Subject: Robot hand for our research arms

Dear design office,

We sell small robot arms to laboratories that study grasping and handling. Their users need a dexterous right hand with three fingers and a thumb, sixteen driven joints in all. We expect to sell 100 a year.

Any one digit, held straight, must lift 0.5 kg at its tip and keep it there for ten minutes. A wrapped grasp must carry 5 kg, palm up or palm down. Joints should reach 450 degrees a second unloaded, and each bending joint of a finger must close by at least 80 degrees. A straight fingertip must survive a sideways knock of 25 N. People work beside the arm, so with the power off a digit must give way to a push. The hand must know its joint angles at switch-on, without a homing move.

From the arm's flange to the longest fingertip we can allow 340 mm. The palm, thumb aside, may be 140 mm wide over everything that stands out of it. Total mass may be 1.7 kg with all that bolts to the arm. The flange is ISO 9409-1-50-4-M6. A cable along the outside of the arm brings 24 V, 100 W at most, and CAN; we want one connector for both. The rooms are dry, at 15 to 30 °C.

Students break fingers. Our technician must be able to change one with hand tools within an hour.

We aim to buy the hand at 15,000 euro. A small precision machine shop will build it, with two fitters and no more than 3,000 euro for tooling in all.

Please tell us what you would propose.

Kind regards,
Purchasing, arm systems

**Design reasoning**

**What a straight finger asks of its knuckle**

The half kilogram at a straight fingertip sizes the joints. With the links I want, the centre of the tip pad lies 54 + 38.4 + 29.4 = 121.8 mm from the knuckle axis, so the load alone asks 4.9 N x 0.122 m = 0.60 N m. The finger's own weight adds about 0.08, which makes 0.68 N m. The thumb is worse. Its swing axis lies 154 mm from the pad: 0.76 N m, and about 0.88 with its own weight. I aim for 0.70 N m at every joint and 0.90 at the swing.

The first choice is where the motors go. Tendons from motors behind the wrist would give slim fingers. But the hand takes 251 mm from wrist to tip, so the 340 mm limit leaves 89 mm for sixteen motors, their drums and the flange. Each new finger would also have to be threaded and tensioned within the technician's hour. I put a motor at every joint instead, and a finger becomes a unit with plugs.

**One joint unit, sixteen times**

A worm would save stages, but it would not give way to a push. Strain-wave gears would, but at a few hundred euro each, sixteen would take about a third of the price. Spur gears do it in four stages, 41/9, 36/8, 36/8 and 32/8, which is 369 to 1. A 12 x 15 mm coreless motor gives 5 mN m an ampere, so 0.54 A x 5 x 369 x 0.70 for losses makes 0.70 N m. At 33,500 rpm free, the joint turns at 545 degrees a second. The swing gets a motor 5 mm longer, and 0.7 A makes its 0.90 N m.

The motor lies beside the output, which gives a case of 34 x 19.6 x 27.5 mm. Module 0.3 keeps the train that small, at the cost of hard-worked teeth. At 0.90 N m the output gear, 6.15 mm in pitch radius, carries 146 N on a 3.3 mm face. The last two stages are therefore 16MnCr5, case-hardened, with ground pivots and journals. The second wheel and its pinion are 42CrMo4, and the first wheel, with little load and high speed, is brass.

A die for the case would eat the tooling budget many times over, so body and covers are milled from 6061. The gear cover sits on two 2.5 mm dowels, which enter before the pinion pivots do. A hollow-shaft potentiometer on the output gives the angle at switch-on and costs less than an absolute encoder.

Eleven units bend a joint. Their output runs in two ball bearings, 7 x 11 and 2.5 x 8, and an idler pin supports the far cheek. The other five carry a whole digit. For the three finger roots, 25 N across the straight tip acts 144 mm from the upper bearing, and the bearings are only 9.15 mm apart, so each sees about 400 N. That is more than ball bearings of this size should take at rest. Bronze bushes in the same seats bear about 20 MPa above and 58 below.

**Four units between two plates**

Each finger starts with a twist along its own length, followed by three bends. A hinge square to the palm could also spread a straight finger, but its fork would sweep between case and plates, just where I need to screw the unit down. The twist unit stands in the palm with its output facing out, and the finger's yoke bolts to its hub. I accept that a straight finger cannot spread; its tip moves sideways only once it is bent.

The 34 mm case sets the palm plates 35 mm apart. The thumb's swing unit lies between the index and middle units, which fixes the finger pitch: at 43.5 mm it clears them by 0.6 and about 1.4 mm. A pitch of 55 would give the digits more room, but the palm would measure 146 mm over the switch lever.

A palm milled from one block would start as 116 x 99 x 41 mm, or 1.27 kg, mostly turned into chips. Two 3 mm plates, with small milled seats, a side wall and a mounting block screwed between them, cost less and open for repair. The swing bracket is held at both ends, by its hub and by a 3 mm pin about 37 mm away, because the thumb's lever is the longest.

The links are side plates screwed to ledges on the cases, so the cases themselves are the bones. Finger cheeks have a waist on the palm side that passes the hump of the case they turn on at full bend. Sheet guards of 0.8 mm 5052 cover the leads. The silicone tips are moulded over a grooved aluminium core; all four are alike, so one simple mould serves.

At the wrist, the mounting block would hide the flange bolts. So a ring with the ISO face goes on the arm first, and a turned adapter slides over it and takes six radial M3 screws. The wrapped 50 N, about 160 mm from the wrist, makes 8 N m. Over the 17.5 mm from the two M3 mounting screws to the block's edge, that is some 230 N a screw.

**Wires that must bend**

Sixteen motors wired singly would fill the knuckles. Each unit has its own driver board, and five-wire leads chain them. Three motors at peak draw 1.6 A through plugs good for 2 A. The leads cross the joints in free loops, 68 mm over a knuckle and 58 over a finger's middle joint, gripped by rubber at the guards. The main board lies under the back cover and makes 18 V for the motors. One XT30 (2+2) plug carries supply and CAN.

All motors at peak would take about 158 W, so the controller sums the currents and keeps them within 100 W.

**Building it, and changing a finger**

The fitters build sixteen units first, then the fingers from root to tip, then plug the leads and close the guards. The digits go onto the back plate, followed by the main board, wrist and palm plate. The thumb's outer links come after that, then the cover, and the power plug last. To change a finger, the technician unplugs the supply lead through the cover's slot, removes the cover, which stays tied to the main board by the switch's leads, unplugs and lifts the board, takes out the seat's four M2 screws and draws the finger out.

**Against the brief**

- 0.5 kg at a straight tip: to be tested. Margins are thin, 0.68 of 0.70 N m at the knuckle and 0.88 of 0.90 at the swing. For the ten minutes I rely on gear friction: 0.3 A should hold 0.76 N m at rest, with the winding near 117 °C and the case near 71 °C in a room at 30 °C, which can burn skin at a short touch. The shields that this calls for add weight where 0.02 N m is to spare and slow the cooling, and the winding is only 8 degrees short of its 125 °C limit, so the hold has to be worked out again and tested with them on. In continuous motion a straight finger manages only about 0.12 kg.
- Safe touch for people beside the arm: missed. Before release the cases need shields that keep skin off the metal, and the model doesn't have them. Their material, thickness and fixing have to be worked out, with room for the full bend and a way out for the heat.
- 5 kg wrapped: to be tested. A quarter share, 12.5 N at 45 mm from the knuckle, asks about 0.64 N m of it with the finger's own weight. Square to the thumb it would ask 0.96 N m of the swing, which has 0.90, so the fingers must take slightly more than their share.
- Speed: 545 degrees a second worked; what the train's drag takes off is to be tested.
- Finger bends: met without the shields, at 92, 98 and 93 degrees. At 98 two cases already come within 1 mm of each other, so the 80 degrees are to be checked with the shields on.
- 25 N knock: to be tested; only the root bushes and the hub joint are worked out, the latter at about 3.6 N m of the 5.5 that would open it. The shafts, idler pins, cheeks and M1.6 screws still have to be.
- Giving way with the power off: to be tested. There is no brake, so without a buffer a power cut would also drop the load, up to 5 kg beside people. A bought 24 V buffer unit with a 3.4 Ah lead battery therefore has to come with the hand and stand at the foot of the arm, between the supply and the cable; it isn't in the model yet. Ten minutes at the full 100 W take 17 Wh of its 82, which leaves enough for age and fast discharge. If CAN falls silent, the controller, still to be programmed for this, must hold the last grip until someone takes the load and turns off the hand's own switch. Only that switch frees the digits at once; cutting the supply ahead of the buffer doesn't, and the manual must say so. A pulled plug or a torn cable still drops the load, and so does a flat battery: the manual must also ask that the load be taken within ten minutes. A manual settles neither point. The buyer has still to be asked whether the hand's own switch may count as "power off" or an emergency stop must free the digits too, and whether a drop at a torn cable can be allowed. The buffer is not yet priced.
- Angles at switch-on: met; the potentiometers read 333 degrees, and the widest joint range is 108.
- Length: met, 303 mm of 340. Palm width: met, 123 mm of 140 over the switch lever.
- Mass: to be weighed. I budgeted 1.28 kg; the pieces add up to nearer 1.46 without the shields, still inside 1.7.
- Flange, 24 V and the single connector: met, with four M6 on a 50 mm circle and a plug good for 15 A, where 100 W take 4.2.
- 100 W: to be tested, since it rests on the controller's limit, which must also leave room for what the buffer draws to charge.
- Dry rooms: met; the cases have no seals, so the hand must stay out of the wet. Their 30 °C stays open with the ten-minute hold.
- Finger change in an hour: to be tested.
- 100 hands a year with two fitters: not shown. That is 1,600 joint units, whose fitting time has to be worked out.
- Price and tooling: not costed. The common joint unit, spur gears, potentiometers, stock-cut parts and single mould serve them.

design.py (build123d, millimetres) builds the pieces and their assembly, and ends with product, the parts list, where each made piece names the folder of its shop programs. Its other words: bodies: what moves as one, the first standing still; joins: how the copies of a body hold; joints: a tree, each at 0 in the pose drawn; couples: gears, screws, belts and cables; order: each copy with the way it comes from, and how far; show: about six seconds of the product at work; stands: false if it is held, hung or bolted down; mounted: what a wall, door or bench holds; part_of: the larger machine; carries: the load of its use; yearly: how many are made in a year; spec: the ratings, loads, sizes and flows of such a product; drives: what moves each axis; tools: tool points with their payload; harnesses: wires and cables with their ends, holds and runs, cut to length. Part 1 of 3:

FILE: design.py
"""Sixteen-axis dexterous right hand: three fingers and a thumb of like gear actuators, on a wrist adapter."""
import math
from collections import defaultdict
from functools import cache

from build123d import *


# ---- Axes. Hand frame: x out of the palm, y toward the thumb, z toward the fingertips.
HEIGHT = 133.4  # finger roots above the thumb's tip
SPLAY = 5
FINGER_ROOTS = {"index": (43.5, -1.5, -SPLAY), "middle": (0, 0.7, 0), "ring": (-43.5, -1.5, SPLAY)}
ROOT_LINK, LONG_LINK, MIDDLE_LINK = 16.4, 54, 38.4
THUMB_ROOT = (-19, -20.2, -47.8)  # from the index root
THUMB_SWING = (-27, 5, 39.9)
THUMB_ROOT_LINK, THUMB_LINK = 17.7, 51.4
FINGER_RANGES = ((-27, 27), (-11, 92), (-10, 98), (-13, 93))
THUMB_RANGES = ((15, 80), (-6, 67), (-11, 94), (-9, 98))
POSE = {"index": (-6, 31, 29, -10), "middle": (0, 21, 30, 5), "ring": (0, 12, 35, 10), "thumb": (73, 19, 32, 2)}
# The motors give 5 mN m an ampere. The greased train passes 73%, or 70% with a root unit's bushes: 0.54 A make 0.7 N m, and take 17.3 V in a winding at 125 C.
# The thumb's swing has the longest lever, and a longer motor of 12.9 ohm in place of 22.5: 0.7 A make 0.9 N m, and take 13.1 V at 125 C.
RATED_TORQUE, PEAK_TORQUE, SWING_TORQUE, TOP_SPEED = 0.23, 0.7, 0.9, 545
TIP_KG, GRASP_NEWTONS = 0.5, 50

# ---- Screws: thread: (pitch, clearance hole, head diameter, key, counterbore)
THREADS = {1.6: (0.35, 1.8, 3, 1.5, 3.4), 2: (0.4, 2.2, 3.8, 1.5, 4.2), 2.5: (0.45, 2.8, 4.5, 2, 5), 3: (0.5, 3.4, 5.5, 2.5, 6), 4: (0.7, 4.3, 7, 2.5, 7.3)}
SMALL, FRAME_SCREW = 1.6, 2
LEAD_IN = 0.3
SUNK_HEAD = {1.6: 3, 3: 6.72}
BUTTON_HEAD = {3: (5.7, 1.65, 2), 4: (7.6, 2.2, 2.5)}  # diameter, height, key
SMALL_TAP, SMALL_DRILL, FRAME_TAP, FRAME_DRILL = 5.2, 6.2, 7.8, 9

# ---- Actuator. Its frame: z along the output, x toward the motor.
NEAR, FAR, HALF = -7.5, 26.5, 9.8
NOSE_R, TAIL_R = 3, 1
SEAM, TOP = 6.2, 13.75
GEAR_FACE, GEAR_LEDGE, REAR_FACE, REAR_LEDGE = 10, 10.25, -11.5, -11.75
HUMP_FROM, HUMP_TO, HUMP_R = 8.5, 22.4, 6
SCREW_Y, NOSE_SCREW_X, LEDGE_SCREW_X = 7.6, -5.1, 24.5
NOSE_SCREWS = [(NOSE_SCREW_X, side * SCREW_Y) for side in (1, -1)]
LEDGE_SCREWS = [(LEDGE_SCREW_X, side * SCREW_Y) for side in (1, -1)]
NOTCH_Z, NOTCH_R = 7.4, 1.8

# Spur train from the output back to the motor: 41/9 x 36/8 x 36/8 x 32/8 = 369
# Teeth, pivots, bushes and bearings get PAO grease with PTFE, NLGI 1, 0.15 g a unit, before the case is closed
MODULE, SHIFT, TOPPING, BACKLASH = 0.3, 0.55, 0.15, 0.015
WHEEL_BORES = {1: 3, 2: 2.5, 3: 2.5}
STAGES = ((41, 9), (36, 8), (36, 8), (32, 8))  # teeth of the wheel and of its pinion
STAGE_ANGLES = (16, -49, 61, -35)  # from each wheel to the pinion that drives it
WHEEL_Z = ((2.7, 6), (0.6, 2.4), (6.4, 7.5), (7.8, 8.8))
PINION_Z = ((2.4, 6), (0.6, 6.4), (6.4, 7.8), (6.5, 9.3))
# The pinions are solid, with ground pivots that run in bronze bushes, pressed into seats reamed 3/32 inch.
# Play and the seats' places open a mesh by 0.05 at most, which takes its contact ratio from 1.26 to 1.10.
PIVOT, PIVOT_COLLAR, PIVOT_LEAD = 1.48, 1.8, 0.15
PIVOT_BUSH, PIVOT_SEAT = (1.5, 2.4, 1.5), 2.38  # bore, outside, length
BUSH_FACES = ((0.4, 7.7), (0.4, 9), (SEAM, 9))  # under and over each pinion; each upper bush lies above the next wheel's room
REAM_STOCK, SEAT_RELIEF, SEAT_LEAD = 0.2, 0.5, 0.2  # a blind seat is drilled smaller and deeper than it is reamed
DOWEL, DOWEL_L, DOWEL_PROUD, DOWEL_SEAT, DOWEL_BORE = 2.5, 6, 2.4, 2.48, 2.52  # enter the gear cover before the pivots do
GEAR_DOWELS, REAR_DOWELS = [(3.2, -7.7), (21.4, 7.7)], [(-6.45, 0), (25.2, -5.3)]
PIN_D, PIN_BORE, PIN_MOUTH = 1, 1.05, 1.5  # the rear cover's dowels, bonded into the body in a jig that centres on the output's seat
PRESS, END_PLAY, TIP_ROOM = 0.04, 0.1, 0.15
AXLES = [(0, 0)]
for teeth, angle in zip(STAGES, STAGE_ANGLES):
    centres = MODULE * sum(teeth) / 2
    AXLES.append((AXLES[-1][0] + centres * math.cos(math.radians(angle)), AXLES[-1][1] + centres * math.sin(math.radians(angle))))
MOTOR_AT = AXLES[-1]
MOTOR_D, MOTOR_L, MOTOR_FACE, MOTOR_SHAFT, MOTOR_NOSE, MOTOR_BORE = 12, 15, 4.2, 1, 3.5, 12.06
MOTOR_REAR, SWING_MOTOR_MORE = MOTOR_FACE - MOTOR_L, 5
MOTOR_KNURL, PINION_MOUTH = 1.08, 1.3  # 0.02 to 0.08 tight in the pinion's drilled bore
# Bend units: both bearings sit on ground k5 journals, a light press, and in H7 seats, a push fit
UPPER_BEARING, UPPER_BEARING_Z = (7, 11, 2.5), 6.95  # bore, outside, width
LOWER_BEARING, LOWER_BEARING_Z = (2.5, 8, 2.5), -2.2
# Root units carry a whole digit: a stouter shaft runs in bronze bushes, pressed into the same seats.
ROOT_BORES, ROOT_PLAY, ROOT_PRESS, ROOT_EDGE = (9, 3), 0.03, 0.03, 0.1  # upper and lower
ROOT_NECK, SQUARE, SQUARE_R, SQUARE_TOP = 3.6, 6, 1.1, 11.75
HUB_SCREW, HUB_SCREW_L, ROOT_TAP = 4, 6, 6.2
HEX, HEX_TOP, SHAFT_NECK, NECK_R, SHAFT_END, SHAFT_FLAT, FLAT_TOP, SHAFT_TAP = 5, 12.15, 3.4, 0.5, -5.8, 0.86, -2.6, 5.2
HEX_PRESS, SHAFT_LEAD, CENTRE_SCREW = 0.02, 0.5, 3  # the centre screw draws the horn onto the hexagon
POT, POT_HEIGHT, POT_ROTOR, POT_BORE, POT_FLAT = 10, 2.2, 5, 2.54, 0.82  # the shaft is 0.02 tight across the flat
DRIVER_T, DRIVER_SEAT, DRIVER_NOSE, DRIVER_ROOM, REAR_ROOM, LEAD_ROOM = 0.8, -5.3, -5.3, -2.9, -9.5, -12.8
SOCKET_X, SOCKET_MOUTH, AXIAL_SOCKET_Y = (1.4, 10.3), 7.3, -5
MOTOR_TAG_X, MOTOR_TAG_Y, MOTOR_PADS = -1.2, 0.9, 10.8
WINDOW = (-2.4, 14.2)
BODY_HOLLOW, HUMP_HOLLOW = -0.4, 12.7  # floors of the lightening pockets

# ---- Links
HORN_T, HORN_BOSS, HORN_END_R, HORN_ROW, HORN_PITCH = 2, 4.5, 2, -7.5, 4.4
HORN_SINK = 3.4  # sunk deep, for a full diameter of thread in the horn
HORN_SCREWS = [(HORN_ROW, k * HORN_PITCH) for k in (-1, 0, 1)]
WAFER_D, WAFER_T, WAFER_ROOM = 7, 0.8, 7.3  # head of the centre screw
GUARD_HEAD = (4, 0.5)  # wafer heads, wider than the countersinks under the guards
HUB_D, HUB_TOP, HUB_CIRCLE, HUB_PILOT, HUB_PILOT_H, HUB_WELL, HUB_WEB = 15.4, 14.05, 6, 9, 1, 7.8, 2.6
CHEEK_T, IDLER_T = TOP - GEAR_LEDGE, TOP + REAR_LEDGE
CHEEK_END, CHEEK_WAIST, CHEEK_BACK_R = 5.9, 7.3, 4
IDLER_PIN, IDLER_SEAT, IDLER_L, THUMB_IDLER_L = 3, 2.97, 4, 5.5
BUSH_D, BUSH_PRESS, BUSH_BORE, BUSH_COLLAR = 4.5, 0.05, 3.1, 0.2  # the bore closes to about 3.05 when pressed in
BRIDGE_T = 4  # yoke bases and tip plates
FINGER_CHEEK = MIDDLE_LINK - LEDGE_SCREW_X + BRIDGE_T / 2
THUMB_CHEEK = THUMB_LINK - LEDGE_SCREW_X + BRIDGE_T / 2
JOIN_PITCH = LONG_LINK - 2 * LEDGE_SCREW_X
TIP_R, TIP_BARREL, CORE_R, CORE_PILOT, CORE_TAP = 13.5, 13.5, 6, 6, 8
CORE_GROOVES, CORE_GROOVE_W, CORE_GROOVE_DEPTH = (2.5, 6.5), 2, 0.8  # key the rubber
GUARD_T, GUARD_BEND, GUARD_WEB, GUARD_EDGE, GUARD_END, GUARD_EAR = 0.8, 0.8, 14, 10.8, -2.5, 2.4
GUARD_HOLE, TIE_SLOT, TIE_BAR, FINGER_TIE, THUMB_TIE = 2, (3, 1.4), 2.4, 14, 23.5
LEAD_Y, LEAD_Z = 12.8, -7.7  # where the leads lie under a guard
GROMMET_SLOT, LOOP_SLOT = 4.4, 6.4

# ---- Palm
PLATE_T, PALM_IN, BACK_IN, WRIST = 3, 8, -27, -99
GAP, MID = PALM_IN - BACK_IN, (PALM_IN + BACK_IN) / 2
PALM_SIDE, PALM_CROWN, HEEL, HEEL_R, CORNER_R, TAB, TAB_R = 14.5, -0.5, -87, 18, 5, 29, 5
SWEEP_TOP, SWEEP_FOOT, SWEEP_R = -81, -90, 12  # the palm plate's heel sweeps into the wrist tab
NOTCH_TOP, NOTCH_BOTTOM, NOTCH_SIDE = -46.6, -86.3, -36.8  # from the index root
SEAT_SCREW_Y, SEAT_SCREW_Z, SEAT_LOW, SEAT_HIGH = 11.8, 5.85, 2.85, 9.8
SWING_LENGTH, SWING_BACK, SWING_FRONT, SWING_SIDE, SWING_R = 37.5, 7.5, 26, 21, 11
SWING_TOP, SWING_FOOT, SWING_WALL, SWING_KEY_HOLE = 4.5, 3.5, 2, 3.4
CAP_RAIL = 2
SUPPORT_T, SUPPORT_SPAN, SUPPORT_SCREWS = 5, (-12, 14.5), (-7.5, 8.5)
WALL_AT, WALL_SPAN, WALL_T, WALL_PITCH = -51, (-10, 10), 4, 11
BLOCK_LENGTH, BLOCK_HIGH, BLOCK_LOW, BLOCK_STEP, CABLE_BORE, MOUNT_PITCH, MOUNT_SEAT = 56, 13, 6, 1, 10, 30, 2.8
MOUNT_DOWEL, MOUNT_DOWEL_L, MOUNT_DOWELS = 3, 6, [(11, 0), (-13, 0)]  # the block fits one way only
MOUNT_DOWEL_SEAT, MOUNT_DOWEL_BORE, MOUNT_DOWEL_DEPTH = 2.97, 3.02, 3.5
BLOCK_SCREWS = [(y, 3.5) for y in (-23, -8, 8, 23)] + [(y, 9.5) for y in (-23, -8)]
COVER_H, COVER_WALL, COVER_EDGE_R, COVER_CORNER_R, COVER_BOSS, COVER_SEAT = 12.5, 1.2, 2, 1.6, 4, 9.4
COVER_SCREWS = [(22, -10.5), (-22, -10.5), (41, -72), (-41, -72)]
MAIN_T, MAIN_LIFT = 1.6, 2
MAIN_SCREWS = [(49, -24), (-49, -24), (24, -78), (-24, -78)]
PALM_SOCKETS = {"index": (44, -40), "middle": (-4, -42), "ring": (-34, -42), "thumb root": (21.5, -19.5), "thumb": (15, -56)}
KNUCKLE_SOCKET = (-7.7, -8.5)  # mouth, from each finger's root
INLET_AT, INLET_SLOT, INLET_LINING = (2, -74), (20, 8), 1.5
PLUG_W, PLUG_T, PLUG_L, PLUG_BACK, PLUG_GROOVE, PLUG_KEY = 15.5, 8.2, 21, -84, (8, 11), 0.5
PLUG_PINS = {"VIN": (-4.5, 0), "GND": (0.5, 0), "CANL": (4.5, -1), "CANH": (4.5, 1)}  # XT30 (2+2)
SADDLE_T, SADDLE_SPAN, SADDLE_SCREWS = 3.5, (-19, 4), [(-5, 1.4), (5, 1.4)]  # from the plug's back; lifts its mate over the adapter
SWITCH_AT, SWITCH_HEIGHT, SWITCH_HOLE = -58, 5.5, 6.2
SWITCH_PADS, SWITCH_TAGS = (-21, -61), 4.7
GROMMET_SIZE, GROMMET_T, GROMMET_BORE, GROMMET_SLIT, GROMMET_HEIGHT = (7, 7.2), 2, 2, 0.6, 5
LEAD_NOTCH, GROMMET_POCKET, GROMMET_LIP, GROMMET_SQUEEZE, SIDE_SLIT = (4.4, 6.6), (8.4, 2.2, 7.8), 1.1, 0.5, 0.3  # in the cover's front wall
GROMMET_AT = PALM_CROWN - COVER_WALL - GROMMET_POCKET[1] / 2  # from each finger's root
TIE_SADDLE, TIE_TUNNEL, TIE_SCREWS, LEAD_R = (11.4, 4.6, 4), (3.2, 2), [(-3.4, 0), (3.4, 0)], 1.1
PALM_POCKET, PALM_POCKET_DEPTH = [(-48, -15), (50, -15), (50, -33), (-7, -33), (-7, -80), (-41, -80)], 1.8
PLATE_WINDOWS = [(-42, 10, -33, -16, 4), (-44, -17, -67.5, -51, 3), (-7.5, 11.5, -76.5, -70.5, 2)]  # lighten the back plate and clear the tails of inlet and switch leads

# ---- Wrist
ADAPTER_D, ADAPTER_NECK, ADAPTER_CONE, ADAPTER_SEAM, ADAPTER_L, ADAPTER_FLOOR, ADAPTER_BORE = 72, 62, 14, 28, 46, 6, 66
RING_L, RING_SPIGOT, RING_WALL, RING_FLOOR, RING_SCREWS, RING_SCREW_Z = 6, 8, 5, 5, 6, 4
RING_KEY = (4, 10)  # this screw stands so many degrees off its pitch, so that the adapter fits one way only
ARM_CIRCLE, ARM_PILOT, ARM_BOLT, ARM_HEAD, ARM_DOWEL = 50, 31.5, 6.6, 11, 6  # ISO 9409-1-50-4-M6

ROOTS = {name: Pos(0, y, z) * Rot(lean, 0, 0) for name, (y, z, lean) in FINGER_ROOTS.items()}
THUMB_BASE = ROOTS["index"] * Location(Plane(THUMB_ROOT, x_dir=(0, 0, 1), z_dir=(0, 1, 0)))
TWIST_CASE = Pos(0, 0, -HUB_TOP) * Rot(0, 0, 180)
SWING_CASE = Location(Plane((HUB_TOP, 0, 0), x_dir=(0, 1, 0), z_dir=(-1, 0, 0)))
THUMB_YOKE = THUMB_SWING[2] + THUMB_ROOT_LINK - ROOT_LINK  # the thumb shares the fingers' yoke
THUMB_CASE = Pos(*THUMB_SWING[:2], THUMB_YOKE - HUB_TOP)
SUPPORT_AT = THUMB_BASE * Location(Plane((NOTCH_BOTTOM - THUMB_ROOT[2] - SUPPORT_T / 2, 0, 0), x_dir=(0, 1, 0), z_dir=(1, 0, 0)))
SWING_ANCHOR = THUMB_BASE * Location(Plane((-19.5, BACK_IN - THUMB_ROOT[0], -3), x_dir=(-1, 0, 0), z_dir=(0, 1, 0)))  # tie saddles at both ends of the swing's loop
SWING_GRIP = Location(Plane((2.5, 5, REAR_FACE), x_dir=(1, 0, 0), z_dir=(0, 0, -1)))
WALL_PLACE = ROOTS["ring"] * Location(Plane((MID, -SEAT_SCREW_Y, WALL_AT), x_dir=(1, 0, 0), z_dir=(0, -1, 0)))


def point(frame, x=0, y=0, z=0):
    return tuple((frame * Pos(x, y, z)).position)


def way(frame, x=0, y=0, z=0):
    return tuple((frame * Pos(x, y, z)).position - frame.position)


def on_plate(finger, across, along):
    return point(ROOTS[finger], 0, across, along)[1:]


SEAT_CASES = [root * TWIST_CASE for root in ROOTS.values()] + [THUMB_BASE * SWING_CASE]
FRAME_SCREWS = [point(case, 0, side * SEAT_SCREW_Y, SEAT_SCREW_Z)[1:] for case in SEAT_CASES for side in (1, -1)]
FRAME_SCREWS += [point(SUPPORT_AT, 0, y)[1:] for y in SUPPORT_SCREWS]
FRAME_SCREWS += [point(WALL_PLACE, 0, side * WALL_PITCH / 2)[1:] for side in (1, -1)]
WRIST_SCREWS = [(y, WRIST + z) for y, z in BLOCK_SCREWS]
ANCHOR_SCREWS = [point(SWING_ANCHOR, *at)[1:] for at in TIE_SCREWS]
GRIP_SCREWS = [point(SWING_GRIP, *at)[:2] for at in TIE_SCREWS]


# ======== Sketches and features that many pieces share

def outline(*corners):
    """A polygon; a corner's third number is its radius."""
    points = [c[:2] for c in corners]
    if sum(a[0] * b[1] - a[1] * b[0] for a, b in zip(points, points[1:] + points[:1])) < 0:
        points.reverse()
    with BuildSketch() as sketch:
        Polygon(*points, align=None)
        for x, y, *radius in corners:
            if radius:
                fillet(sketch.vertices().sort_by_distance((x, y, 0))[0], radius[0])
    return sketch.sketch


def panel(x0, x1, y0, y1, *radius):
    return outline((x0, y0, *radius), (x1, y0, *radius), (x1, y1, *radius), (x0, y1, *radius))


def both_sides(*corners):
    """An outline that is symmetric about the x axis."""
    return outline(*corners, *[(x, -y, *radius) for x, y, *radius in reversed(corners)])


def discs(d, *centres):
    with BuildSketch() as sketch:
        with Locations(*(centres or [(0, 0)])):
            Circle(d / 2)
    return sketch.sketch


def hexagon(flats):
    with BuildSketch() as sketch:
        RegularPolygon(flats / 2, 6, major_radius=False)
    return sketch.sketch


def square(flats):
    return panel(-flats / 2, flats / 2, -flats / 2, flats / 2, SQUARE_R + (flats - SQUARE) / 2)


def oblong(width, a, b):
    with BuildSketch() as sketch:
        SlotCenterPoint(((a[0] + b[0]) / 2, (a[1] + b[1]) / 2), b, width)
    return sketch.sketch


def circle_of(radius, count, start=0):
    turns = [math.radians(start + 360 * k / count) for k in range(count)]
    return [(radius * math.cos(t), radius * math.sin(t)) for t in turns]


def pad(sketch, z0, z1, mode=Mode.ADD, plane=Plane.XY):
    """The arguments of an extrusion between two heights."""
    return dict(to_extrude=plane.offset(z0) * sketch, amount=z1 - z0, dir=plane.z_dir, mode=mode)


def pocket(sketch, z0, z1, plane=Plane.XY):
    return pad(sketch, z0, z1, Mode.SUBTRACT, plane)


def turned(*corners):
    """A half section (radius, height) to revolve about z."""
    return Plane.XZ * outline(*corners)


def clear(thread):
    return THREADS[thread][1]


def counterbore(thread):
    return THREADS[thread][4]


def core(thread):
    return thread - THREADS[thread][0]


def sunk(thread=SMALL):
    """The arguments of a countersunk clearance hole."""
    return dict(radius=clear(thread) / 2, counter_sink_radius=SUNK_HEAD[thread] / 2, counter_sink_angle=90)


def tapped(thread, tap_depth, drill_depth):
    """The room of a blind tapped hole, from z = 0 down, with its drill point."""
    r, tip = core(thread) / 2, core(thread) / 2 / math.tan(math.radians(59))
    with BuildPart() as room:
        revolve(turned((0, 0), (thread / 2, 0), (thread / 2, -tap_depth), (r, -tap_depth), (r, -drill_depth), (0, -drill_depth - tip)), Axis.Z)
    return room.part


def lead_in(d, mouth, out=(0, 0, 1)):
    """The arguments that chamfer a bore's mouth"""
    with BuildPart() as cone:
        revolve(turned((0, 0), (d / 2 + LEAD_IN, 0), (d / 2 - LEAD_IN, -2 * LEAD_IN), (0, -2 * LEAD_IN)), Axis.Z)
    return dict(objects=Plane(mouth, z_dir=out) * cone.part, mode=Mode.SUBTRACT)


def pin_hole(d, at, mouth, floor):
    """The arguments of a blind hole along z with a spotted mouth"""
    sink, depth = (PIN_MOUTH - d) / 2 / math.tan(math.radians(59)), abs(floor - mouth)
    with BuildPart() as room:
        revolve(turned((0, 0), (PIN_MOUTH / 2, 0), (d / 2, -sink), (d / 2, -depth), (0, -depth)), Axis.Z)
    return dict(objects=Plane((*at, mouth), z_dir=(0, 0, mouth - floor)) * room.part, mode=Mode.SUBTRACT)


def seat_drill(d):
    return round(d - REAM_STOCK, 1)


def reamed_seat(d, at, mouth, floor):
    """The arguments of a blind reamed hole along z, with a spotted mouth and a shoulder to stop on"""
    r, relief, depth, sink = d / 2, seat_drill(d) / 2, abs(floor - mouth), SEAT_LEAD / math.tan(math.radians(59))
    with BuildPart() as room:
        revolve(turned((0, 0), (r + SEAT_LEAD, 0), (r, -sink), (r, -depth), (relief, -depth), (relief, -depth - SEAT_RELIEF), (0, -depth - SEAT_RELIEF)), Axis.Z)
    return dict(objects=Plane((*at, mouth), z_dir=(0, 0, mouth - floor)) * room.part, mode=Mode.SUBTRACT)


def end_holes(x0, x1, spots):
    """Mouths at (y, z) on both ends of a piece that lies along x."""
    return [Plane((x, y, z), z_dir=(out, 0, 0)) for x, out in ((x0, -1), (x1, 1)) for y, z in spots]


def shift_of(teeth):
    """Pinions are shifted out until they are free of undercut, wheels in."""
    return SHIFT if teeth < 17 else -SHIFT


def tip_diameter(teeth):
    """Pinions are topped, to keep a land on their teeth."""
    return MODULE * (teeth + 2 + 2 * shift_of(teeth) - 2 * TOPPING * (shift_of(teeth) > 0))


@cache
def gear_outline(teeth):
    """Involute teeth of 20 degrees, one centred on +x."""
    pressure = math.radians(20)
    base, tip = MODULE * teeth / 2 * math.cos(pressure), tip_diameter(teeth) / 2
    root = MODULE * (teeth / 2 + shift_of(teeth) - 1.25)
    start = max(base, root)
    at_pitch = (math.pi / 2 + 2 * shift_of(teeth) * math.tan(pressure) - BACKLASH / MODULE) / teeth

    def flank(side, r):
        roll = math.acos(base / max(r, base))
        turn = side * (at_pitch + math.tan(pressure) - pressure - math.tan(roll) + roll)
        return r * math.cos(turn), r * math.sin(turn)

    with BuildSketch() as tooth:
        with BuildLine():
            for side in (-1, 1):
                ThreePointArc(*[flank(side, r) for r in (start, (start + tip) / 2, tip)])
            Line(flank(-1, tip), flank(1, tip))
            Polyline(flank(-1, start), flank(-1, root - MODULE), flank(1, root - MODULE), flank(1, start))
        make_face()
    with BuildSketch() as sketch:
        Circle(root)
        with PolarLocations(0, teeth):
            add(tooth.sketch)
    return sketch.sketch


# ======== Actuator

def case_outline():
    return both_sides((NEAR, HALF, NOSE_R), (FAR, HALF, TAIL_R))


def hump_outline():
    return both_sides((HUMP_FROM, HALF, HUMP_R), (HUMP_TO, HALF))


def ledge_outline():
    return both_sides((HUMP_TO, HALF), (FAR, HALF, TAIL_R))


def notch_outline(side):
    x, y = NOSE_SCREW_X + NOTCH_R, SCREW_Y - NOTCH_R
    return outline((x, side * y, NOTCH_R), (x, side * HALF, NOTCH_R), (0, side * HALF), (0, side * (HALF + 1)),
                   (NEAR - 1, side * (HALF + 1)), (NEAR - 1, side * y))


def driver_outline(play=0.0):
    """The driver board, clear of the nose screws"""
    return both_sides((DRIVER_NOSE - play, 5.6 + play, 1.1), (-3.2 - play, 5.6 + play, 0.9), (-3.2 - play, 8.5 + play, 1.2), (15 + play, 8.5 + play, 1.2))


def wheel_room(stage):
    return discs(tip_diameter(STAGES[stage][0]) + 2 * TIP_ROOM, AXLES[stage])


def pinion_room(stage):
    return discs(tip_diameter(STAGES[stage][1]) + 2 * TIP_ROOM, AXLES[stage + 1])


def dowel_holes(spots, seam, way):
    """Place, mouth and floor. A cover's holes leave end play."""
    return [(at, seam, seam + way * (DOWEL_L / 2 + END_PLAY * (way * seam > 0))) for at in spots]


# Reamed seats: diameter, place, mouth, floor
BODY_SEATS = [(PIVOT_SEAT, axle, low, low - PIVOT_BUSH[2]) for axle, (low, _) in zip(AXLES[1:], BUSH_FACES)]
BODY_SEATS += [(DOWEL_SEAT, at, SEAM, SEAM + DOWEL_PROUD - DOWEL_L) for at in GEAR_DOWELS]
COVER_SEATS = [(PIVOT_SEAT, axle, high if k else SEAM, high + PIVOT_BUSH[2]) for k, (axle, (_, high)) in enumerate(zip(AXLES[1:], BUSH_FACES))]
COVER_SEATS += [(DOWEL_BORE, at, SEAM, SEAM + DOWEL_PROUD + END_PLAY) for at in GEAR_DOWELS]


def make_actuator_body():
    with BuildPart() as body:
        extrude(**pad(case_outline(), -SEAM, SEAM))
        # Gear side
        extrude(**pocket(wheel_room(0), WHEEL_Z[0][0] - 2 * END_PLAY, SEAM))
        for room in (wheel_room(1), pinion_room(1)):
            extrude(**pocket(room, BUSH_FACES[0][0], SEAM))
        extrude(**pocket(discs(LOWER_BEARING[1]), LOWER_BEARING_Z, SEAM))
        extrude(**pocket(discs(LOWER_BEARING[1] - 1), -SEAM, SEAM))
        for seat in BODY_SEATS:
            add(**reamed_seat(*seat))
        # Motor and sensor side
        for hole in dowel_holes(REAR_DOWELS, -SEAM, 1):
            add(**pin_hole(PIN_BORE, *hole))
        extrude(**pocket(discs(seat_drill(PIVOT_SEAT), AXLES[3]), MOTOR_FACE - LEAD_IN, SEAM))  # leaves no skin over the motor
        extrude(**pocket(discs(MOTOR_BORE, MOTOR_AT), -SEAM, MOTOR_FACE))
        extrude(**pocket(discs(MOTOR_NOSE, MOTOR_AT), MOTOR_FACE, SEAM))
        extrude(**pocket(driver_outline(0.1), -SEAM, DRIVER_SEAT))  # the board is bonded on this ledge, 0.1 under the seam
        extrude(**pocket(both_sides((DRIVER_NOSE - 0.1, 5.4, 1.1), (-2.6, 5.4, 1), (-2.6, 7.7, 1.1), (12.6, 7.7, 1.1)), -SEAM, DRIVER_ROOM))
        for side, end in ((1, 12.6), (-1, 9.8)):
            extrude(**pocket(panel(1.8, end, side * 4.5, side * 7.7, 1.55), -SEAM, BODY_HOLLOW))
        add(**lead_in(LOWER_BEARING[1], (0, 0, WHEEL_Z[0][0] - 2 * END_PLAY)))
        add(**lead_in(MOTOR_BORE, (*MOTOR_AT, -SEAM), (0, 0, -1)))
        # Corner holes, tapped from both ends
        corners = NOSE_SCREWS + LEDGE_SCREWS
        extrude(**pocket(discs(core(SMALL), *corners), -SEAM, SEAM))
        extrude(**pocket(discs(SMALL, *corners), SEAM - SMALL_TAP, SEAM))
        extrude(**pocket(discs(SMALL, *corners), -SEAM, SMALL_TAP - SEAM))
    return body.part


def make_gear_cover():
    with BuildPart() as cover:
        extrude(**pad(case_outline(), SEAM, GEAR_FACE))
        extrude(**pad(hump_outline(), GEAR_FACE, TOP))
        extrude(**pad(ledge_outline(), GEAR_FACE, GEAR_LEDGE))
        for side in (1, -1):
            extrude(**pocket(notch_outline(side), NOTCH_Z, TOP))
        # Rooms of the gears, the hump's hollow, and the seats of bearing, bushes and dowels
        extrude(**pocket(wheel_room(2), SEAM, BUSH_FACES[0][1]))
        for room in (wheel_room(3), oblong(4, *AXLES[2:4])):
            extrude(**pocket(room, SEAM, BUSH_FACES[2][1]))
        hollow = [(14, 1 - HALF), (21.5, 1 - HALF), (21.5, 4.2), (17.5, HALF - 1), (12.6, HALF - 1), (12.6, 5.4), (17.2, 5.4, 2.4), (17.2, 0.3), (14, 0.3, 1.55)]
        extrude(**pocket(outline(*[(*corner, 1.6) for corner in hollow]), SEAM, HUMP_HOLLOW))
        extrude(**pocket(discs(UPPER_BEARING[1]), SEAM, UPPER_BEARING_Z + UPPER_BEARING[2]))
        extrude(**pocket(discs(UPPER_BEARING[1] - 1.2), SEAM, TOP))
        add(**lead_in(UPPER_BEARING[1], (0, 0, SEAM), (0, 0, -1)))
        for seat in COVER_SEATS:
            add(**reamed_seat(*seat))
        extrude(**pocket(discs(clear(SMALL), *NOSE_SCREWS, *LEDGE_SCREWS), SEAM, TOP))
    return cover.part


def tail_outline():
    """The hump over the swing's longer motor, notched for the ledge screws"""
    r = counterbore(SMALL) / 2
    return both_sides((HUMP_FROM, HALF, HUMP_R), (LEDGE_SCREW_X - r, HALF), (LEDGE_SCREW_X - r, SCREW_Y - r, r), (FAR, SCREW_Y - r))


def rear_cover(side, more=0):
    """side: the flank (+1 or -1 in y) by which the plugs enter; 0 for a root unit, plugged from behind. more: the motor's added length."""
    x0, x1 = WINDOW
    with BuildPart() as cover:
        extrude(**pad(case_outline(), REAR_FACE, -SEAM))
        extrude(**pad(tail_outline() if more else hump_outline(), -TOP - more, REAR_FACE))
        extrude(**pad(ledge_outline(), REAR_LEDGE, REAR_FACE))
        # Rooms of the board's parts, the motor's tail and its leads
        extrude(**pocket(both_sides((-5, 4.9, 1.1), (x0, 4.9, 1), (x0, 7.7, 1.1), (x1, 7.7, 1.1)), REAR_ROOM, -SEAM))
        extrude(**pocket(discs(MOTOR_BORE, MOTOR_AT), MOTOR_REAR - more - END_PLAY, -SEAM))
        extrude(**pocket(both_sides((HUMP_FROM + 1, 4.5, 1.6), (13.8, HALF - 1, 1.6), (HUMP_TO - 1, HALF - 1, 1.6)), LEAD_ROOM - more, -SEAM))
        for hole in dowel_holes(REAR_DOWELS, -SEAM, -1):
            add(**pin_hole(PIN_BORE, *hole))
        if side:
            extrude(**pocket(panel(x0, x1, 0, side * HALF), REAR_ROOM, -SEAM))
            extrude(**pocket(discs(IDLER_SEAT), -TOP, -SEAM))
            for flank in (1, -1):
                extrude(**pocket(notch_outline(flank), -TOP, -NOTCH_Z))
        else:
            extrude(**pocket(panel(x0, x1, -7.7, AXIAL_SOCKET_Y + 3.6, 1.1), -TOP, -SEAM))
            extrude(**pocket(panel(x0, x1, -HALF - 2, AXIAL_SOCKET_Y + 3.6, 1.6), -TOP - more, REAR_FACE))
            if not more:
                extrude(**pocket(discs(SMALL, *GRIP_SCREWS), REAR_FACE, REAR_ROOM))  # for a tie saddle
        extrude(**pocket(discs(clear(SMALL), *NOSE_SCREWS, *LEDGE_SCREWS), -TOP, -SEAM))
    return cover.part


def make_rear_cover_left():
    return rear_cover(1)


def make_rear_cover_right():
    return rear_cover(-1)


def make_rear_cover_root():
    return rear_cover(0)


def make_rear_cover_swing():
    return rear_cover(0, SWING_MOTOR_MORE)


# Shaft ends as turned; their cones lead into horn and hub
HEX_BLANK = [(HEX / 2 - 0.2, HEX_TOP), (HEX / 2 + 0.45, HEX_TOP - 0.4), (HEX / 2 + 0.45, GEAR_LEDGE)]
SQUARE_BLANK = [(SQUARE / 2 - 0.2, SQUARE_TOP), (SQUARE / 2 + 0.9, SQUARE_TOP - 0.5), (SQUARE / 2 + 0.9, GEAR_LEDGE)]
# End, upper journal, neck, lower journal, screw, depth of its thread
BEND_SHAFT = (HEX_BLANK, UPPER_BEARING[0], SHAFT_NECK, LOWER_BEARING[0], CENTRE_SCREW, SHAFT_TAP)
ROOT_SHAFT = (SQUARE_BLANK, ROOT_BORES[0] - ROOT_PLAY, ROOT_NECK, ROOT_BORES[1] - ROOT_PLAY, HUB_SCREW, ROOT_TAP)
SHAFT_COLLAR, NECK_END = 0.4, LOWER_BEARING_Z + LOWER_BEARING[2] + END_PLAY


def output_shaft(key, blank, upper, neck, lower, screw, tap):
    (low, high), top = WHEEL_Z[0], blank[0][1]
    with BuildPart() as gear:
        extrude(**pad(gear_outline(STAGES[0][0]), low, high))
        extrude(**pad(discs(LOWER_BEARING[0]), SHAFT_END, low))
        chamfer(gear.edges().sort_by(Axis.Z)[0], SHAFT_LEAD)
        if step := lower - LOWER_BEARING[0]:
            revolve(turned((0, FLAT_TOP), (LOWER_BEARING[0] / 2, FLAT_TOP), (lower / 2, FLAT_TOP + step / 2), (lower / 2, low), (0, low)), Axis.Z)
        extrude(**pad(discs(neck), NECK_END, low))
        fillet(gear.edges().filter_by(GeomType.CIRCLE).sort_by_distance((0, 0, low))[0], NECK_R)
        extrude(**pad(discs(upper + 2 * SHAFT_COLLAR), high, UPPER_BEARING_Z))
        extrude(**pad(discs(upper), high, GEAR_LEDGE))
        chamfer(gear.edges().sort_by(Axis.Z)[-1], LEAD_IN)
        revolve(turned((0, top), *blank, (0, GEAR_LEDGE)), Axis.Z)
        extrude(**pocket(discs(upper) - key, GEAR_LEDGE, top))
        extrude(**pocket(panel(-2, 2, SHAFT_FLAT, 2), SHAFT_END, FLAT_TOP))  # holds the potentiometer at mid-track when the joint is straight
        with Locations((0, 0, top)):
            add(tapped(screw, tap, tap + 1.2), mode=Mode.SUBTRACT)
    return gear.part


def make_output_gear():
    return output_shaft(hexagon(HEX + HEX_PRESS), *BEND_SHAFT)


def make_root_gear():
    return output_shaft(square(SQUARE + HEX_PRESS), *ROOT_SHAFT)


UPPER_BUSH, LOWER_BUSH = ((bore, seat + ROOT_PRESS, width) for bore, (_, seat, width) in zip(ROOT_BORES, (UPPER_BEARING, LOWER_BEARING)))


def root_bush(*sizes):
    with BuildPart() as bush:
        add(tube(*sizes))
        chamfer(bush.edges().filter_by(GeomType.CIRCLE), ROOT_EDGE)
    return bush.part


def make_upper_bush():
    return root_bush(*UPPER_BUSH)


def make_lower_bush():
    return root_bush(*LOWER_BUSH)


def wheel(stage):
    """Pressed on the turned-down teeth of the next pinion, which bite like a knurl."""
    with BuildPart() as gear:
        extrude(**pad(gear_outline(STAGES[stage][0]), *WHEEL_Z[stage]))
        extrude(**pocket(discs(WHEEL_BORES[stage]), *WHEEL_Z[stage]))
    return gear.part


def pinion(stage):
    heights, (low, high) = PINION_Z[stage] + WHEEL_Z[stage + 1], BUSH_FACES[stage]
    with BuildPart() as gear:
        extrude(**pad(discs(PIVOT), low - PIVOT_BUSH[2], high + PIVOT_BUSH[2]))
        chamfer(gear.edges().filter_by(GeomType.CIRCLE), PIVOT_LEAD)
        extrude(**pad(discs(PIVOT_COLLAR), low + END_PLAY, high - END_PLAY))
        extrude(**pad(gear_outline(STAGES[stage][1]), min(heights), max(heights)))
        extrude(**pocket(discs(6) - discs(WHEEL_BORES[stage + 1] + PRESS), *WHEEL_Z[stage + 1]))
    return gear.part


def make_first_wheel():
    return wheel(3)


def make_second_wheel():
    return wheel(2)


def make_third_wheel():
    return wheel(1)


def make_second_pinion():
    return pinion(2)


def make_third_pinion():
    return pinion(1)


def make_fourth_pinion():
    return pinion(0)


def make_motor_pinion():
    """Pressed over the shaft's knurl with retaining compound, which cures before the train is greased."""
    with BuildPart() as gear:
        extrude(**pad(gear_outline(STAGES[3][1]), *PINION_Z[3]))
        with Locations(Plane((0, 0, PINION_Z[3][0]), z_dir=(0, 0, -1))):
            CounterSinkHole(MOTOR_SHAFT / 2, PINION_MOUTH / 2, counter_sink_angle=90)
    return gear.part


@cache
def make_driver_board():
    with BuildPart() as board:
        extrude(**pad(driver_outline(), 0, DRIVER_T))
        extrude(**pocket(discs(MOTOR_D + 0.6, MOTOR_AT), 0, DRIVER_T))
        extrude(**pocket(discs(LOWER_BEARING[0] + 0.5), 0, DRIVER_T))
    return board.part


def make_motor_can(more=0):
    rear = MOTOR_REAR - more
    with BuildPart() as can:
        extrude(**pad(discs(MOTOR_D), rear, MOTOR_FACE))
        chamfer(can.edges().filter_by(GeomType.CIRCLE), 0.3)
        extrude(**pad(discs(MOTOR_NOSE - 0.02), MOTOR_FACE, MOTOR_FACE + 1.2))
        extrude(**pocket(discs(MOTOR_SHAFT + 0.06), rear, SEAM))  # open behind: an anvil bears the shaft while the pinion is pressed on
        for side in (1, -1):
            extrude(**pad(Pos(MOTOR_TAG_X, side * MOTOR_TAG_Y) * panel(0, 0.3, -0.5, 0.5), rear - 1.5, rear))  # solder tags
    return can.part


def make_motor_shaft(more=0):
    with BuildPart() as shaft:
        extrude(**pad(discs(MOTOR_SHAFT), MOTOR_REAR - more + 0.2, PINION_Z[3][1]))
        extrude(**pad(discs(MOTOR_KNURL), *PINION_Z[3]))
        chamfer(shaft.edges().sort_by(Axis.Z)[-1], PIVOT_LEAD)
    return shaft.part


def make_potentiometer():
    with BuildPart() as case:
        extrude(**pad(panel(-POT / 2, POT / 2, -POT / 2, POT / 2, 1.5), 0, POT_HEIGHT))
        extrude(**pocket(discs(POT_ROTOR + 0.1), 0, POT_HEIGHT))
    return case.part


def make_potentiometer_rotor():
    with BuildPart() as rotor:
        extrude(**pad(discs(POT_ROTOR), 0.2, POT_HEIGHT))
        extrude(**pocket(discs(POT_BORE) - panel(-2, 2, POT_FLAT, 2), 0, POT_HEIGHT))
    return rotor.part


def tube(bore, outside, length):
    with BuildPart() as ring:
        extrude(**pad(discs(outside), 0, length))
        extrude(**pocket(discs(bore), 0, length))
    return ring.part


def make_inner_ring(bore, outside, width):
    return tube(bore, bore + 0.9, width)


def make_outer_ring(bore, outside, width):
    with BuildPart() as ring:
        add(tube(outside - 1.1, outside, width))
        with Locations((0, 0, 0.3)):
            add(tube(bore + 1, outside, width - 0.6))  # balls and cage
    return ring.part


def horn_outline(play=0.0):
    """A boss round the shaft that widens to the row of screws"""
    boss, end = HORN_BOSS + play, HORN_END_R + play
    turn = math.atan2(HORN_PITCH, HORN_ROW) - math.acos((boss - end) / math.hypot(HORN_ROW, HORN_PITCH))
    a = (boss * math.cos(turn), boss * math.sin(turn))
    b = (HORN_ROW + end * math.cos(turn), HORN_PITCH + end * math.sin(turn))
    with BuildSketch() as sketch:
        with BuildLine():
            Line(a, b)
            RadiusArc(b, (HORN_ROW - end, HORN_PITCH), -end)
            mirror(about=Plane.XZ)
            Line((HORN_ROW - end, HORN_PITCH), (HORN_ROW - end, -HORN_PITCH))
            ThreePointArc(a, (boss, 0), (a[0], -a[1]))
        make_face()
    return sketch.sketch


def make_horn():
    with BuildPart() as horn:
        extrude(**pad(horn_outline(), 0, HORN_T))
        chamfer(horn.edges().group_by(Axis.Z)[-1], LEAD_IN)
        extrude(**pocket(hexagon(HEX), 0, HORN_T))
        extrude(**pocket(discs(SMALL, *HORN_SCREWS), 0, HORN_T))
    return horn.part


def make_twist_hub():
    rim, pilot, well, top = HUB_D / 2, HUB_PILOT / 2 - 0.02, HUB_WELL / 2, HUB_TOP + HUB_PILOT_H
    with BuildPart() as hub:
        revolve(turned((0, GEAR_LEDGE), (rim, GEAR_LEDGE), (rim, HUB_TOP), (pilot, HUB_TOP), (pilot, top - 0.3), (pilot - 0.3, top),
                       (well, top), (well, GEAR_LEDGE + HUB_WEB), (0, GEAR_LEDGE + HUB_WEB)), Axis.Z)
        extrude(**pocket(square(SQUARE), GEAR_LEDGE, SQUARE_TOP + END_PLAY))
        extrude(**pocket(discs(clear(HUB_SCREW)), GEAR_LEDGE, HUB_TOP))
        extrude(**pocket(discs(SMALL, *circle_of(HUB_CIRCLE, 4, 45)), GEAR_LEDGE, HUB_TOP))
    return hub.part


# ======== Links. A cheek has the joint at its origin and reaches toward -x; front is the palm's side in y.

def cheek_outline(length, front):
    back = [(CHEEK_END, -front * HALF, CHEEK_BACK_R), (-length, -front * HALF), (-length, front * HALF)]
    shoulder = min(length - BRIDGE_T, 20)
    if front < 0:  # finger cheeks have a waist that passes the hump at full bend
        return outline(*back, (-shoulder, -HALF), (HORN_ROW, -CHEEK_WAIST, 4), (CHEEK_END, -CHEEK_WAIST, CHEEK_END))
    lean = math.atan2(HALF, shoulder) - math.asin(CHEEK_END / math.hypot(HALF, shoulder))
    return outline(*back, (-shoulder, HALF, 15), (CHEEK_END, HALF - (shoulder + CHEEK_END) * math.tan(lean), CHEEK_END))


def cheek_screws(length):
    return [(BRIDGE_T / 2 - length, side * SCREW_Y) for side in (1, -1)]


def guard_screw(length):
    return BRIDGE_T / 2 - length, 0


def driven_cheek(length, front):
    with BuildPart() as cheek:
        extrude(**pad(cheek_outline(length, front), 0, CHEEK_T))
        extrude(**pocket(horn_outline(0.02), 0, HORN_T))  # keys the horn
        extrude(**pocket(discs(WAFER_ROOM), 0, HORN_T + WAFER_T + END_PLAY))
        with Locations(Plane.XY.offset(CHEEK_T)), Locations(*cheek_screws(length)):
            CounterSinkHole(**sunk())
        if length != ROOT_LINK:
            with Locations(Plane.XY.offset(CHEEK_T)), Locations(*HORN_SCREWS):
                CounterSinkHole(clear(SMALL) / 2, HORN_SINK / 2, counter_sink_angle=90)
            extrude(**pocket(discs(SMALL, guard_screw(length)), 0, CHEEK_T))
    return cheek.part


def idler_cheek(length, front):
    with BuildPart() as cheek:
        extrude(**pad(cheek_outline(length, front), 0, IDLER_T))
        extrude(**pocket(discs(BUSH_D), 0, IDLER_T))
        add(**lead_in(BUSH_D, (0, 0, IDLER_T)))
        with Locations(Rot(180, 0, 0)), Locations(*cheek_screws(length)):
            CounterSinkHole(**sunk())
        if length != ROOT_LINK:
            extrude(**pocket(discs(SMALL, guard_screw(length)), 0, IDLER_T))
    return cheek.part


def make_root_cheek():
    return driven_cheek(ROOT_LINK, 1)


def make_root_idler_cheek():
    return idler_cheek(ROOT_LINK, 1)


def make_finger_cheek():
    return driven_cheek(FINGER_CHEEK, -1)


def make_finger_idler_cheek():
    return idler_cheek(FINGER_CHEEK, -1)


def make_thumb_cheek():
    return driven_cheek(THUMB_CHEEK, 1)


def make_thumb_idler_cheek():
    return idler_cheek(THUMB_CHEEK, 1)


BUSH_R, BUSH_L = (BUSH_D + BUSH_PRESS) / 2, IDLER_T + BUSH_COLLAR
BUSH_OUTSIDE = [(BUSH_R - LEAD_IN, 0), (BUSH_R, LEAD_IN), (BUSH_R, IDLER_T - LEAD_IN), (BUSH_R + LEAD_IN, IDLER_T), (BUSH_R + LEAD_IN, BUSH_L)]


def make_idler_bush():
    """Its cone lies in the chamfer on the pin's side, so that it can't creep out; its collar keeps the cheek off the case."""
    with BuildPart() as bush:
        revolve(turned((0, 0), *BUSH_OUTSIDE, (0, BUSH_L)), Axis.Z)
        extrude(**pocket(discs(BUSH_BORE), 0, BUSH_L))
    return bush.part


def make_thumb_idler_pin():
    """Stands out of the cheek, and ends in a socket screw."""
    with BuildPart() as pin:
        add(make_pin(IDLER_PIN, THUMB_IDLER_L))
        Hole(SMALL / 2)
    return pin.part


JOIN_SCREWS = [(end * JOIN_PITCH / 2, side * SCREW_Y) for end in (-1, 1) for side in (1, -1)]


def joining_plate(thickness, guarded=False):
    """Its outer face is at z = 0. On the thumb it also takes a screw of the guard."""
    half = (JOIN_PITCH + BRIDGE_T) / 2
    with BuildPart() as plate:
        extrude(**pad(panel(-half, half, -HALF, HALF, 0.5), -thickness, 0))
        with Locations(*JOIN_SCREWS):
            CounterSinkHole(**sunk())
        if guarded:
            extrude(**pocket(discs(SMALL, (-JOIN_PITCH / 2, 0)), -thickness, 0))
    return plate.part


def make_joining_plate():
    return joining_plate(CHEEK_T)


def make_rear_joining_plate():
    return joining_plate(IDLER_T)


def make_thumb_end_plate():
    return joining_plate(CHEEK_T, True)


def make_rear_thumb_end_plate():
    return joining_plate(IDLER_T, True)


BRIDGE_HOLES = end_holes(REAR_LEDGE, GEAR_LEDGE, [(side * SCREW_Y, BRIDGE_T / 2) for side in (1, -1)])
HUB_SCREW_SEAT = BRIDGE_T - 1.8


def bridge():
    """The plate between two cheeks; x runs along the joint's axis."""
    with BuildPart() as plate:
        extrude(**pad(panel(REAR_LEDGE, GEAR_LEDGE, -HALF, HALF), 0, BRIDGE_T))
        with Locations(*BRIDGE_HOLES):
            add(tapped(SMALL, SMALL_TAP, SMALL_DRILL), mode=Mode.SUBTRACT)
    return plate.part


def make_yoke_base():
    with BuildPart() as base:
        add(bridge())
        extrude(**pocket(discs(HUB_PILOT), 0, HUB_PILOT_H + 0.2))
        add(**lead_in(HUB_PILOT, (0, 0, 0), (0, 0, -1)))
        extrude(**pocket(discs(clear(SMALL), *circle_of(HUB_CIRCLE, 4, 45)), 0, BRIDGE_T))
        extrude(**pocket(discs(counterbore(SMALL), *circle_of(HUB_CIRCLE, 4, 45)), HUB_SCREW_SEAT, BRIDGE_T))
    return base.part


def make_tip_plate():
    with BuildPart() as plate:
        add(bridge())
        extrude(**pocket(discs(CORE_PILOT), BRIDGE_T - 1.2, BRIDGE_T))
        add(**lead_in(CORE_PILOT, (0, 0, BRIDGE_T)))
        with Locations(Rot(180, 0, 0)):
            CounterSinkHole(**sunk(3))
    return plate.part


def core_form():
    with BuildPart() as form:
        with BuildSketch(Plane.XZ):
            add(dome(CORE_R))
            for z in CORE_GROOVES:
                add(panel(CORE_R - CORE_GROOVE_DEPTH, CORE_R + 1, z, z + CORE_GROOVE_W), mode=Mode.SUBTRACT)
        revolve(axis=Axis.Z)
    return form.part


def dome(radius):
    with BuildSketch() as half:
        with BuildLine():
            Polyline((0, TIP_BARREL + radius), (0, 0), (radius, 0), (radius, TIP_BARREL))
            CenterArc((0, TIP_BARREL), radius, 0, 90)
        make_face()
    return half.sketch


def make_tip_core():
    with BuildPart() as tip_core:
        add(core_form())
        extrude(**pad(discs(CORE_PILOT - 0.06), -1, 0))
        chamfer(tip_core.edges().sort_by(Axis.Z)[0], 0.3)
        with Locations(Plane((0, 0, -1), z_dir=(0, 0, -1))):
            add(tapped(3, CORE_TAP, CORE_TAP + 1.5), mode=Mode.SUBTRACT)
    return tip_core.part


def make_fingertip():
    with BuildPart() as tip:
        revolve(Plane.XZ * dome(TIP_R), Axis.Z)
        add(core_form(), mode=Mode.SUBTRACT)
    return tip.part


def long_guard_edge():
    """The free edge of a flange, from end to end."""
    near, far, low = LEDGE_SCREW_X - GUARD_EAR - 1, LONG_LINK - LEDGE_SCREW_X + GUARD_EAR + 1, SCREW_Y - GUARD_EAR
    return [(GUARD_END, GUARD_EDGE, 1), (near - 2, GUARD_EDGE, 3), (near, low, 2), (far, low, 2), (far + 2, GUARD_EDGE, 3), (LONG_LINK - GUARD_END, GUARD_EDGE, 1)]


def short_guard_edge():
    near, far = LEDGE_SCREW_X - GUARD_EAR, LEDGE_SCREW_X + GUARD_EAR
    return [(GUARD_END, GUARD_EDGE, 1), (near, GUARD_EDGE, 10), (near, -GUARD_EAR, 2), (far, -GUARD_EAR, 2)]


def lead_slot(x0, x1, wide):
    return x0, x1, LEAD_Z - wide / 2, LEAD_Z + wide / 2, 1.5


def tie_slots(x):
    long, wide = TIE_SLOT
    return [(x - long / 2, x + long / 2, LEAD_Z + side * TIE_BAR / 2, LEAD_Z + side * (TIE_BAR / 2 + wide), 0.5) for side in (1, -1)]


LONG_GUARD_SCREWS = [(LEDGE_SCREW_X, SCREW_Y), (LONG_LINK - LEDGE_SCREW_X, SCREW_Y)]
SHORT_GUARD_SCREWS = [(LEDGE_SCREW_X, SCREW_Y), (LEDGE_SCREW_X, 0)]

SLOT_END = SOCKET_X[0] + GROMMET_SLOT / 2
LONG_GUARD_SLOTS = [lead_slot(GUARD_END - 3, SLOT_END, GROMMET_SLOT), lead_slot(LONG_LINK - SLOT_END, LONG_LINK - GUARD_END + 3, GROMMET_SLOT)]
SHORT_GUARD_SLOTS = [lead_slot(LEDGE_SCREW_X - 7, FAR + 3, LOOP_SLOT), *tie_slots(FINGER_TIE)]
THUMB_GUARD_SLOTS = [(x0, x1, -z0, -z1, r) for x0, x1, z0, z1, r in LONG_GUARD_SLOTS[:1] + tie_slots(THUMB_TIE)]


def guard(edge, screws, slots):
    """A sheet channel over the leads on a link's back (+y)."""
    out, web, low = TOP + GUARD_T, GUARD_WEB + GUARD_T, -HALF
    section = both_sides((low, out), (web, out, GUARD_BEND + GUARD_T)) - both_sides((low, TOP), (GUARD_WEB, TOP, GUARD_BEND))
    start, end = edge[0][0], edge[-1][0]
    with BuildPart() as channel:
        extrude(**pad(section, start, end, plane=Plane.YZ))
        extrude(**pad(outline(*edge, (end, web + 1), (start, web + 1)), -out, out, Mode.INTERSECT))
        extrude(**pocket(discs(GUARD_HOLE, *screws), -out, out))
        for slot in slots:
            extrude(**pocket(panel(*slot), -web - 1, 0, Plane.XZ))  # for the loop and its tie
    return channel.part


def make_long_guard():
    return guard(long_guard_edge(), LONG_GUARD_SCREWS, LONG_GUARD_SLOTS)


def make_short_guard():
    return guard(short_guard_edge(), SHORT_GUARD_SCREWS, SHORT_GUARD_SLOTS)


def make_thumb_guard():
    return guard(short_guard_edge(), SHORT_GUARD_SCREWS, THUMB_GUARD_SLOTS)


SWING_HUB_SCREWS = circle_of(HUB_CIRCLE, 4)[:3]
SWING_NOSE_SEAT, SWING_LEDGE_SEAT = REAR_FACE - 4, REAR_LEDGE - 12  # under the heads of the actuator's screws
SWING_RIB = 3.3  # the seat for the actuator's nose stands this far above the foot


def make_swing_bracket():
    """Swings about its x axis and carries the thumb's twist actuator; open at the back for the leads."""
    rear, flank, back = THUMB_CASE.position.Z, THUMB_SWING[1] + HALF + 0.05, -SWING_BACK
    foot, inner = SWING_FOOT - SWING_LENGTH, SWING_FRONT - SWING_WALL
    with BuildPart() as bracket:
        extrude(**pad(outline((back, back, SWING_BACK), (SWING_FRONT, back, 1), (SWING_FRONT, SWING_SIDE, SWING_R), (flank, SWING_SIDE),
                              (flank, rear + REAR_FACE), (back, rear + REAR_FACE)), -SWING_LENGTH, 0, plane=Plane.YZ))
        extrude(**pocket(panel(-SWING_TOP, 0, back, flank), rear + REAR_LEDGE, SWING_SIDE))
        # The hollow, milled from the back
        extrude(**pocket(panel(foot, -SWING_TOP, back - 5, inner, 3.2), back, rear + SWING_NOSE_SEAT))
        extrude(**pocket(panel(foot + SWING_RIB, -SWING_TOP, back - 5, flank + 3.2, 3.2), back, rear + REAR_FACE))
        # Hub and idler
        extrude(**pocket(discs(HUB_PILOT), -HUB_PILOT_H - 0.2, 0, Plane.YZ))
        add(**lead_in(HUB_PILOT, (0, 0, 0), (1, 0, 0)))
        add(**lead_in(BUSH_D, (-SWING_LENGTH, 0, 0), (-1, 0, 0)))
        extrude(**pocket(discs(clear(SMALL), *SWING_HUB_SCREWS), -SWING_TOP, 0, Plane.YZ))
        extrude(**pocket(discs(SWING_KEY_HOLE, *SWING_HUB_SCREWS), -SWING_LENGTH, foot, Plane.YZ))  # screws and driver pass
        extrude(**pocket(panel(back, -HUB_CIRCLE, -SWING_KEY_HOLE / 2, SWING_KEY_HOLE / 2), -SWING_LENGTH, foot, Plane.YZ))
        extrude(**pocket(discs(BUSH_D), -SWING_LENGTH, foot, Plane.YZ))
        nose, ledge = ([point(THUMB_CASE, *at)[:2] for at in screws] for screws in (NOSE_SCREWS, LEDGE_SCREWS))
        extrude(**pocket(discs(clear(SMALL), *nose, *ledge), back, SWING_SIDE))
        extrude(**pocket(discs(counterbore(SMALL), *ledge), back, rear + SWING_LEDGE_SEAT))
    return bracket.part


def make_thumb_cap():
    """A bar over the ledge of the thumb's twist actuator, with a rail along each flank; the back one ends short of the lead."""
    flank, out, bar = HALF + 0.05, HALF + CAP_RAIL, HUMP_TO + 0.1
    with BuildPart() as cap:
        extrude(**pad(panel(bar, FAR, -out, out), GEAR_LEDGE, TOP))
        for side, end in ((1, NEAR), (-1, HUMP_FROM)):
            extrude(**pad(panel(end, FAR, side * flank, side * out), SEAT_LOW, GEAR_LEDGE))
        with Locations(*[(x, y, TOP) for x, y in LEDGE_SCREWS]):
            CounterSinkHole(**sunk())
    return cap.part


# ======== Palm. Plates, cover and main board are drawn across (x) and along (y) the hand.

SEAT_HOLES = end_holes(-PALM_IN, -BACK_IN, [(side * SEAT_SCREW_Y, SEAT_SCREW_Z) for side in (1, -1)])


def make_root_seat():
    """A frame that drops over a root actuator and stands between the two plates."""
    x0, x1, flank, bar = -PALM_IN, -BACK_IN, HALF + 0.05, HUMP_TO + 0.1
    lug_x, lug_y = NOSE_SCREW_X + NOTCH_R - 0.05, SCREW_Y - NOTCH_R + 0.05
    with BuildPart() as seat:
        extrude(**pad(panel(bar, x1, -TOP, TOP), GEAR_LEDGE, TOP))
        for side in (1, -1):
            rail = [(x0, flank), (x1, flank), (x1, TOP), (x1 - 10.5, TOP), (x1 - 10.5, flank + 1.5, 2.1), (x0 + 10.5, flank + 1.5, 2.1), (x0 + 10.5, TOP), (x0, TOP)]
            extrude(**pad(outline(*[(x, side * y, *r) for x, y, *r in rail]), SEAT_LOW, SEAT_HIGH))
            extrude(**pad(panel(bar, x1, side * flank, side * TOP), SEAT_HIGH, GEAR_LEDGE))
            extrude(**pad(outline((x0, side * flank), (x0, side * lug_y), (lug_x, side * lug_y, NOTCH_R), (lug_x, side * flank)), NOTCH_Z, SEAT_HIGH))
        with Locations(*[(x, y, SEAT_HIGH) for x, y in NOSE_SCREWS], *[(x, y, TOP) for x, y in LEDGE_SCREWS]):
            CounterSinkHole(**sunk())
        with Locations(*SEAT_HOLES):
            add(tapped(FRAME_SCREW, FRAME_TAP, FRAME_DRILL), mode=Mode.SUBTRACT)
    return seat.part


def palm_side(finger, heel=HEEL):
    """Crown, top corner and heel corner on the index or the ring side."""
    side = 1 if finger == "index" else -1
    y, z = on_plate(finger, side * PALM_SIDE, PALM_CROWN)
    top, slope = FINGER_ROOTS["middle"][1] + PALM_CROWN, math.tan(math.radians(SPLAY))
    return [(y - side * (top - z) / slope, top, 200), (y, z, CORNER_R), (y - side * (z - heel) * slope, heel, HEEL_R)]


def wrist_tab(side):
    return [(side * TAB, HEEL, TAB_R), (side * TAB, WRIST, 0.5)]


def make_palm_plate():
    edge = THUMB_ROOT[1] + SUPPORT_SPAN[1]
    notch = [(*on_plate("index", PALM_SIDE, NOTCH_TOP), 8), (*on_plate("index", NOTCH_SIDE, NOTCH_TOP), 3.2),
             (*on_plate("index", NOTCH_SIDE, NOTCH_BOTTOM), 3.2), (*on_plate("index", edge, NOTCH_BOTTOM), 0.5), wrist_tab(1)[1]]
    sweep = [wrist_tab(-1)[1], (-TAB, SWEEP_FOOT, SWEEP_R), *palm_side("ring", SWEEP_TOP)[::-1]]
    with BuildPart() as plate:
        extrude(**pad(outline(*palm_side("index")[:2], *notch, *sweep), 0, PLATE_T))
        extrude(**pocket(outline(*[(*corner, 6) for corner in PALM_POCKET]), 0, PALM_POCKET_DEPTH))
        with Locations(Plane.XY.offset(PLATE_T)), Locations(*FRAME_SCREWS, *WRIST_SCREWS):
            CounterBoreHole(clear(FRAME_SCREW) / 2, counterbore(FRAME_SCREW) / 2, FRAME_SCREW)
    return plate.part
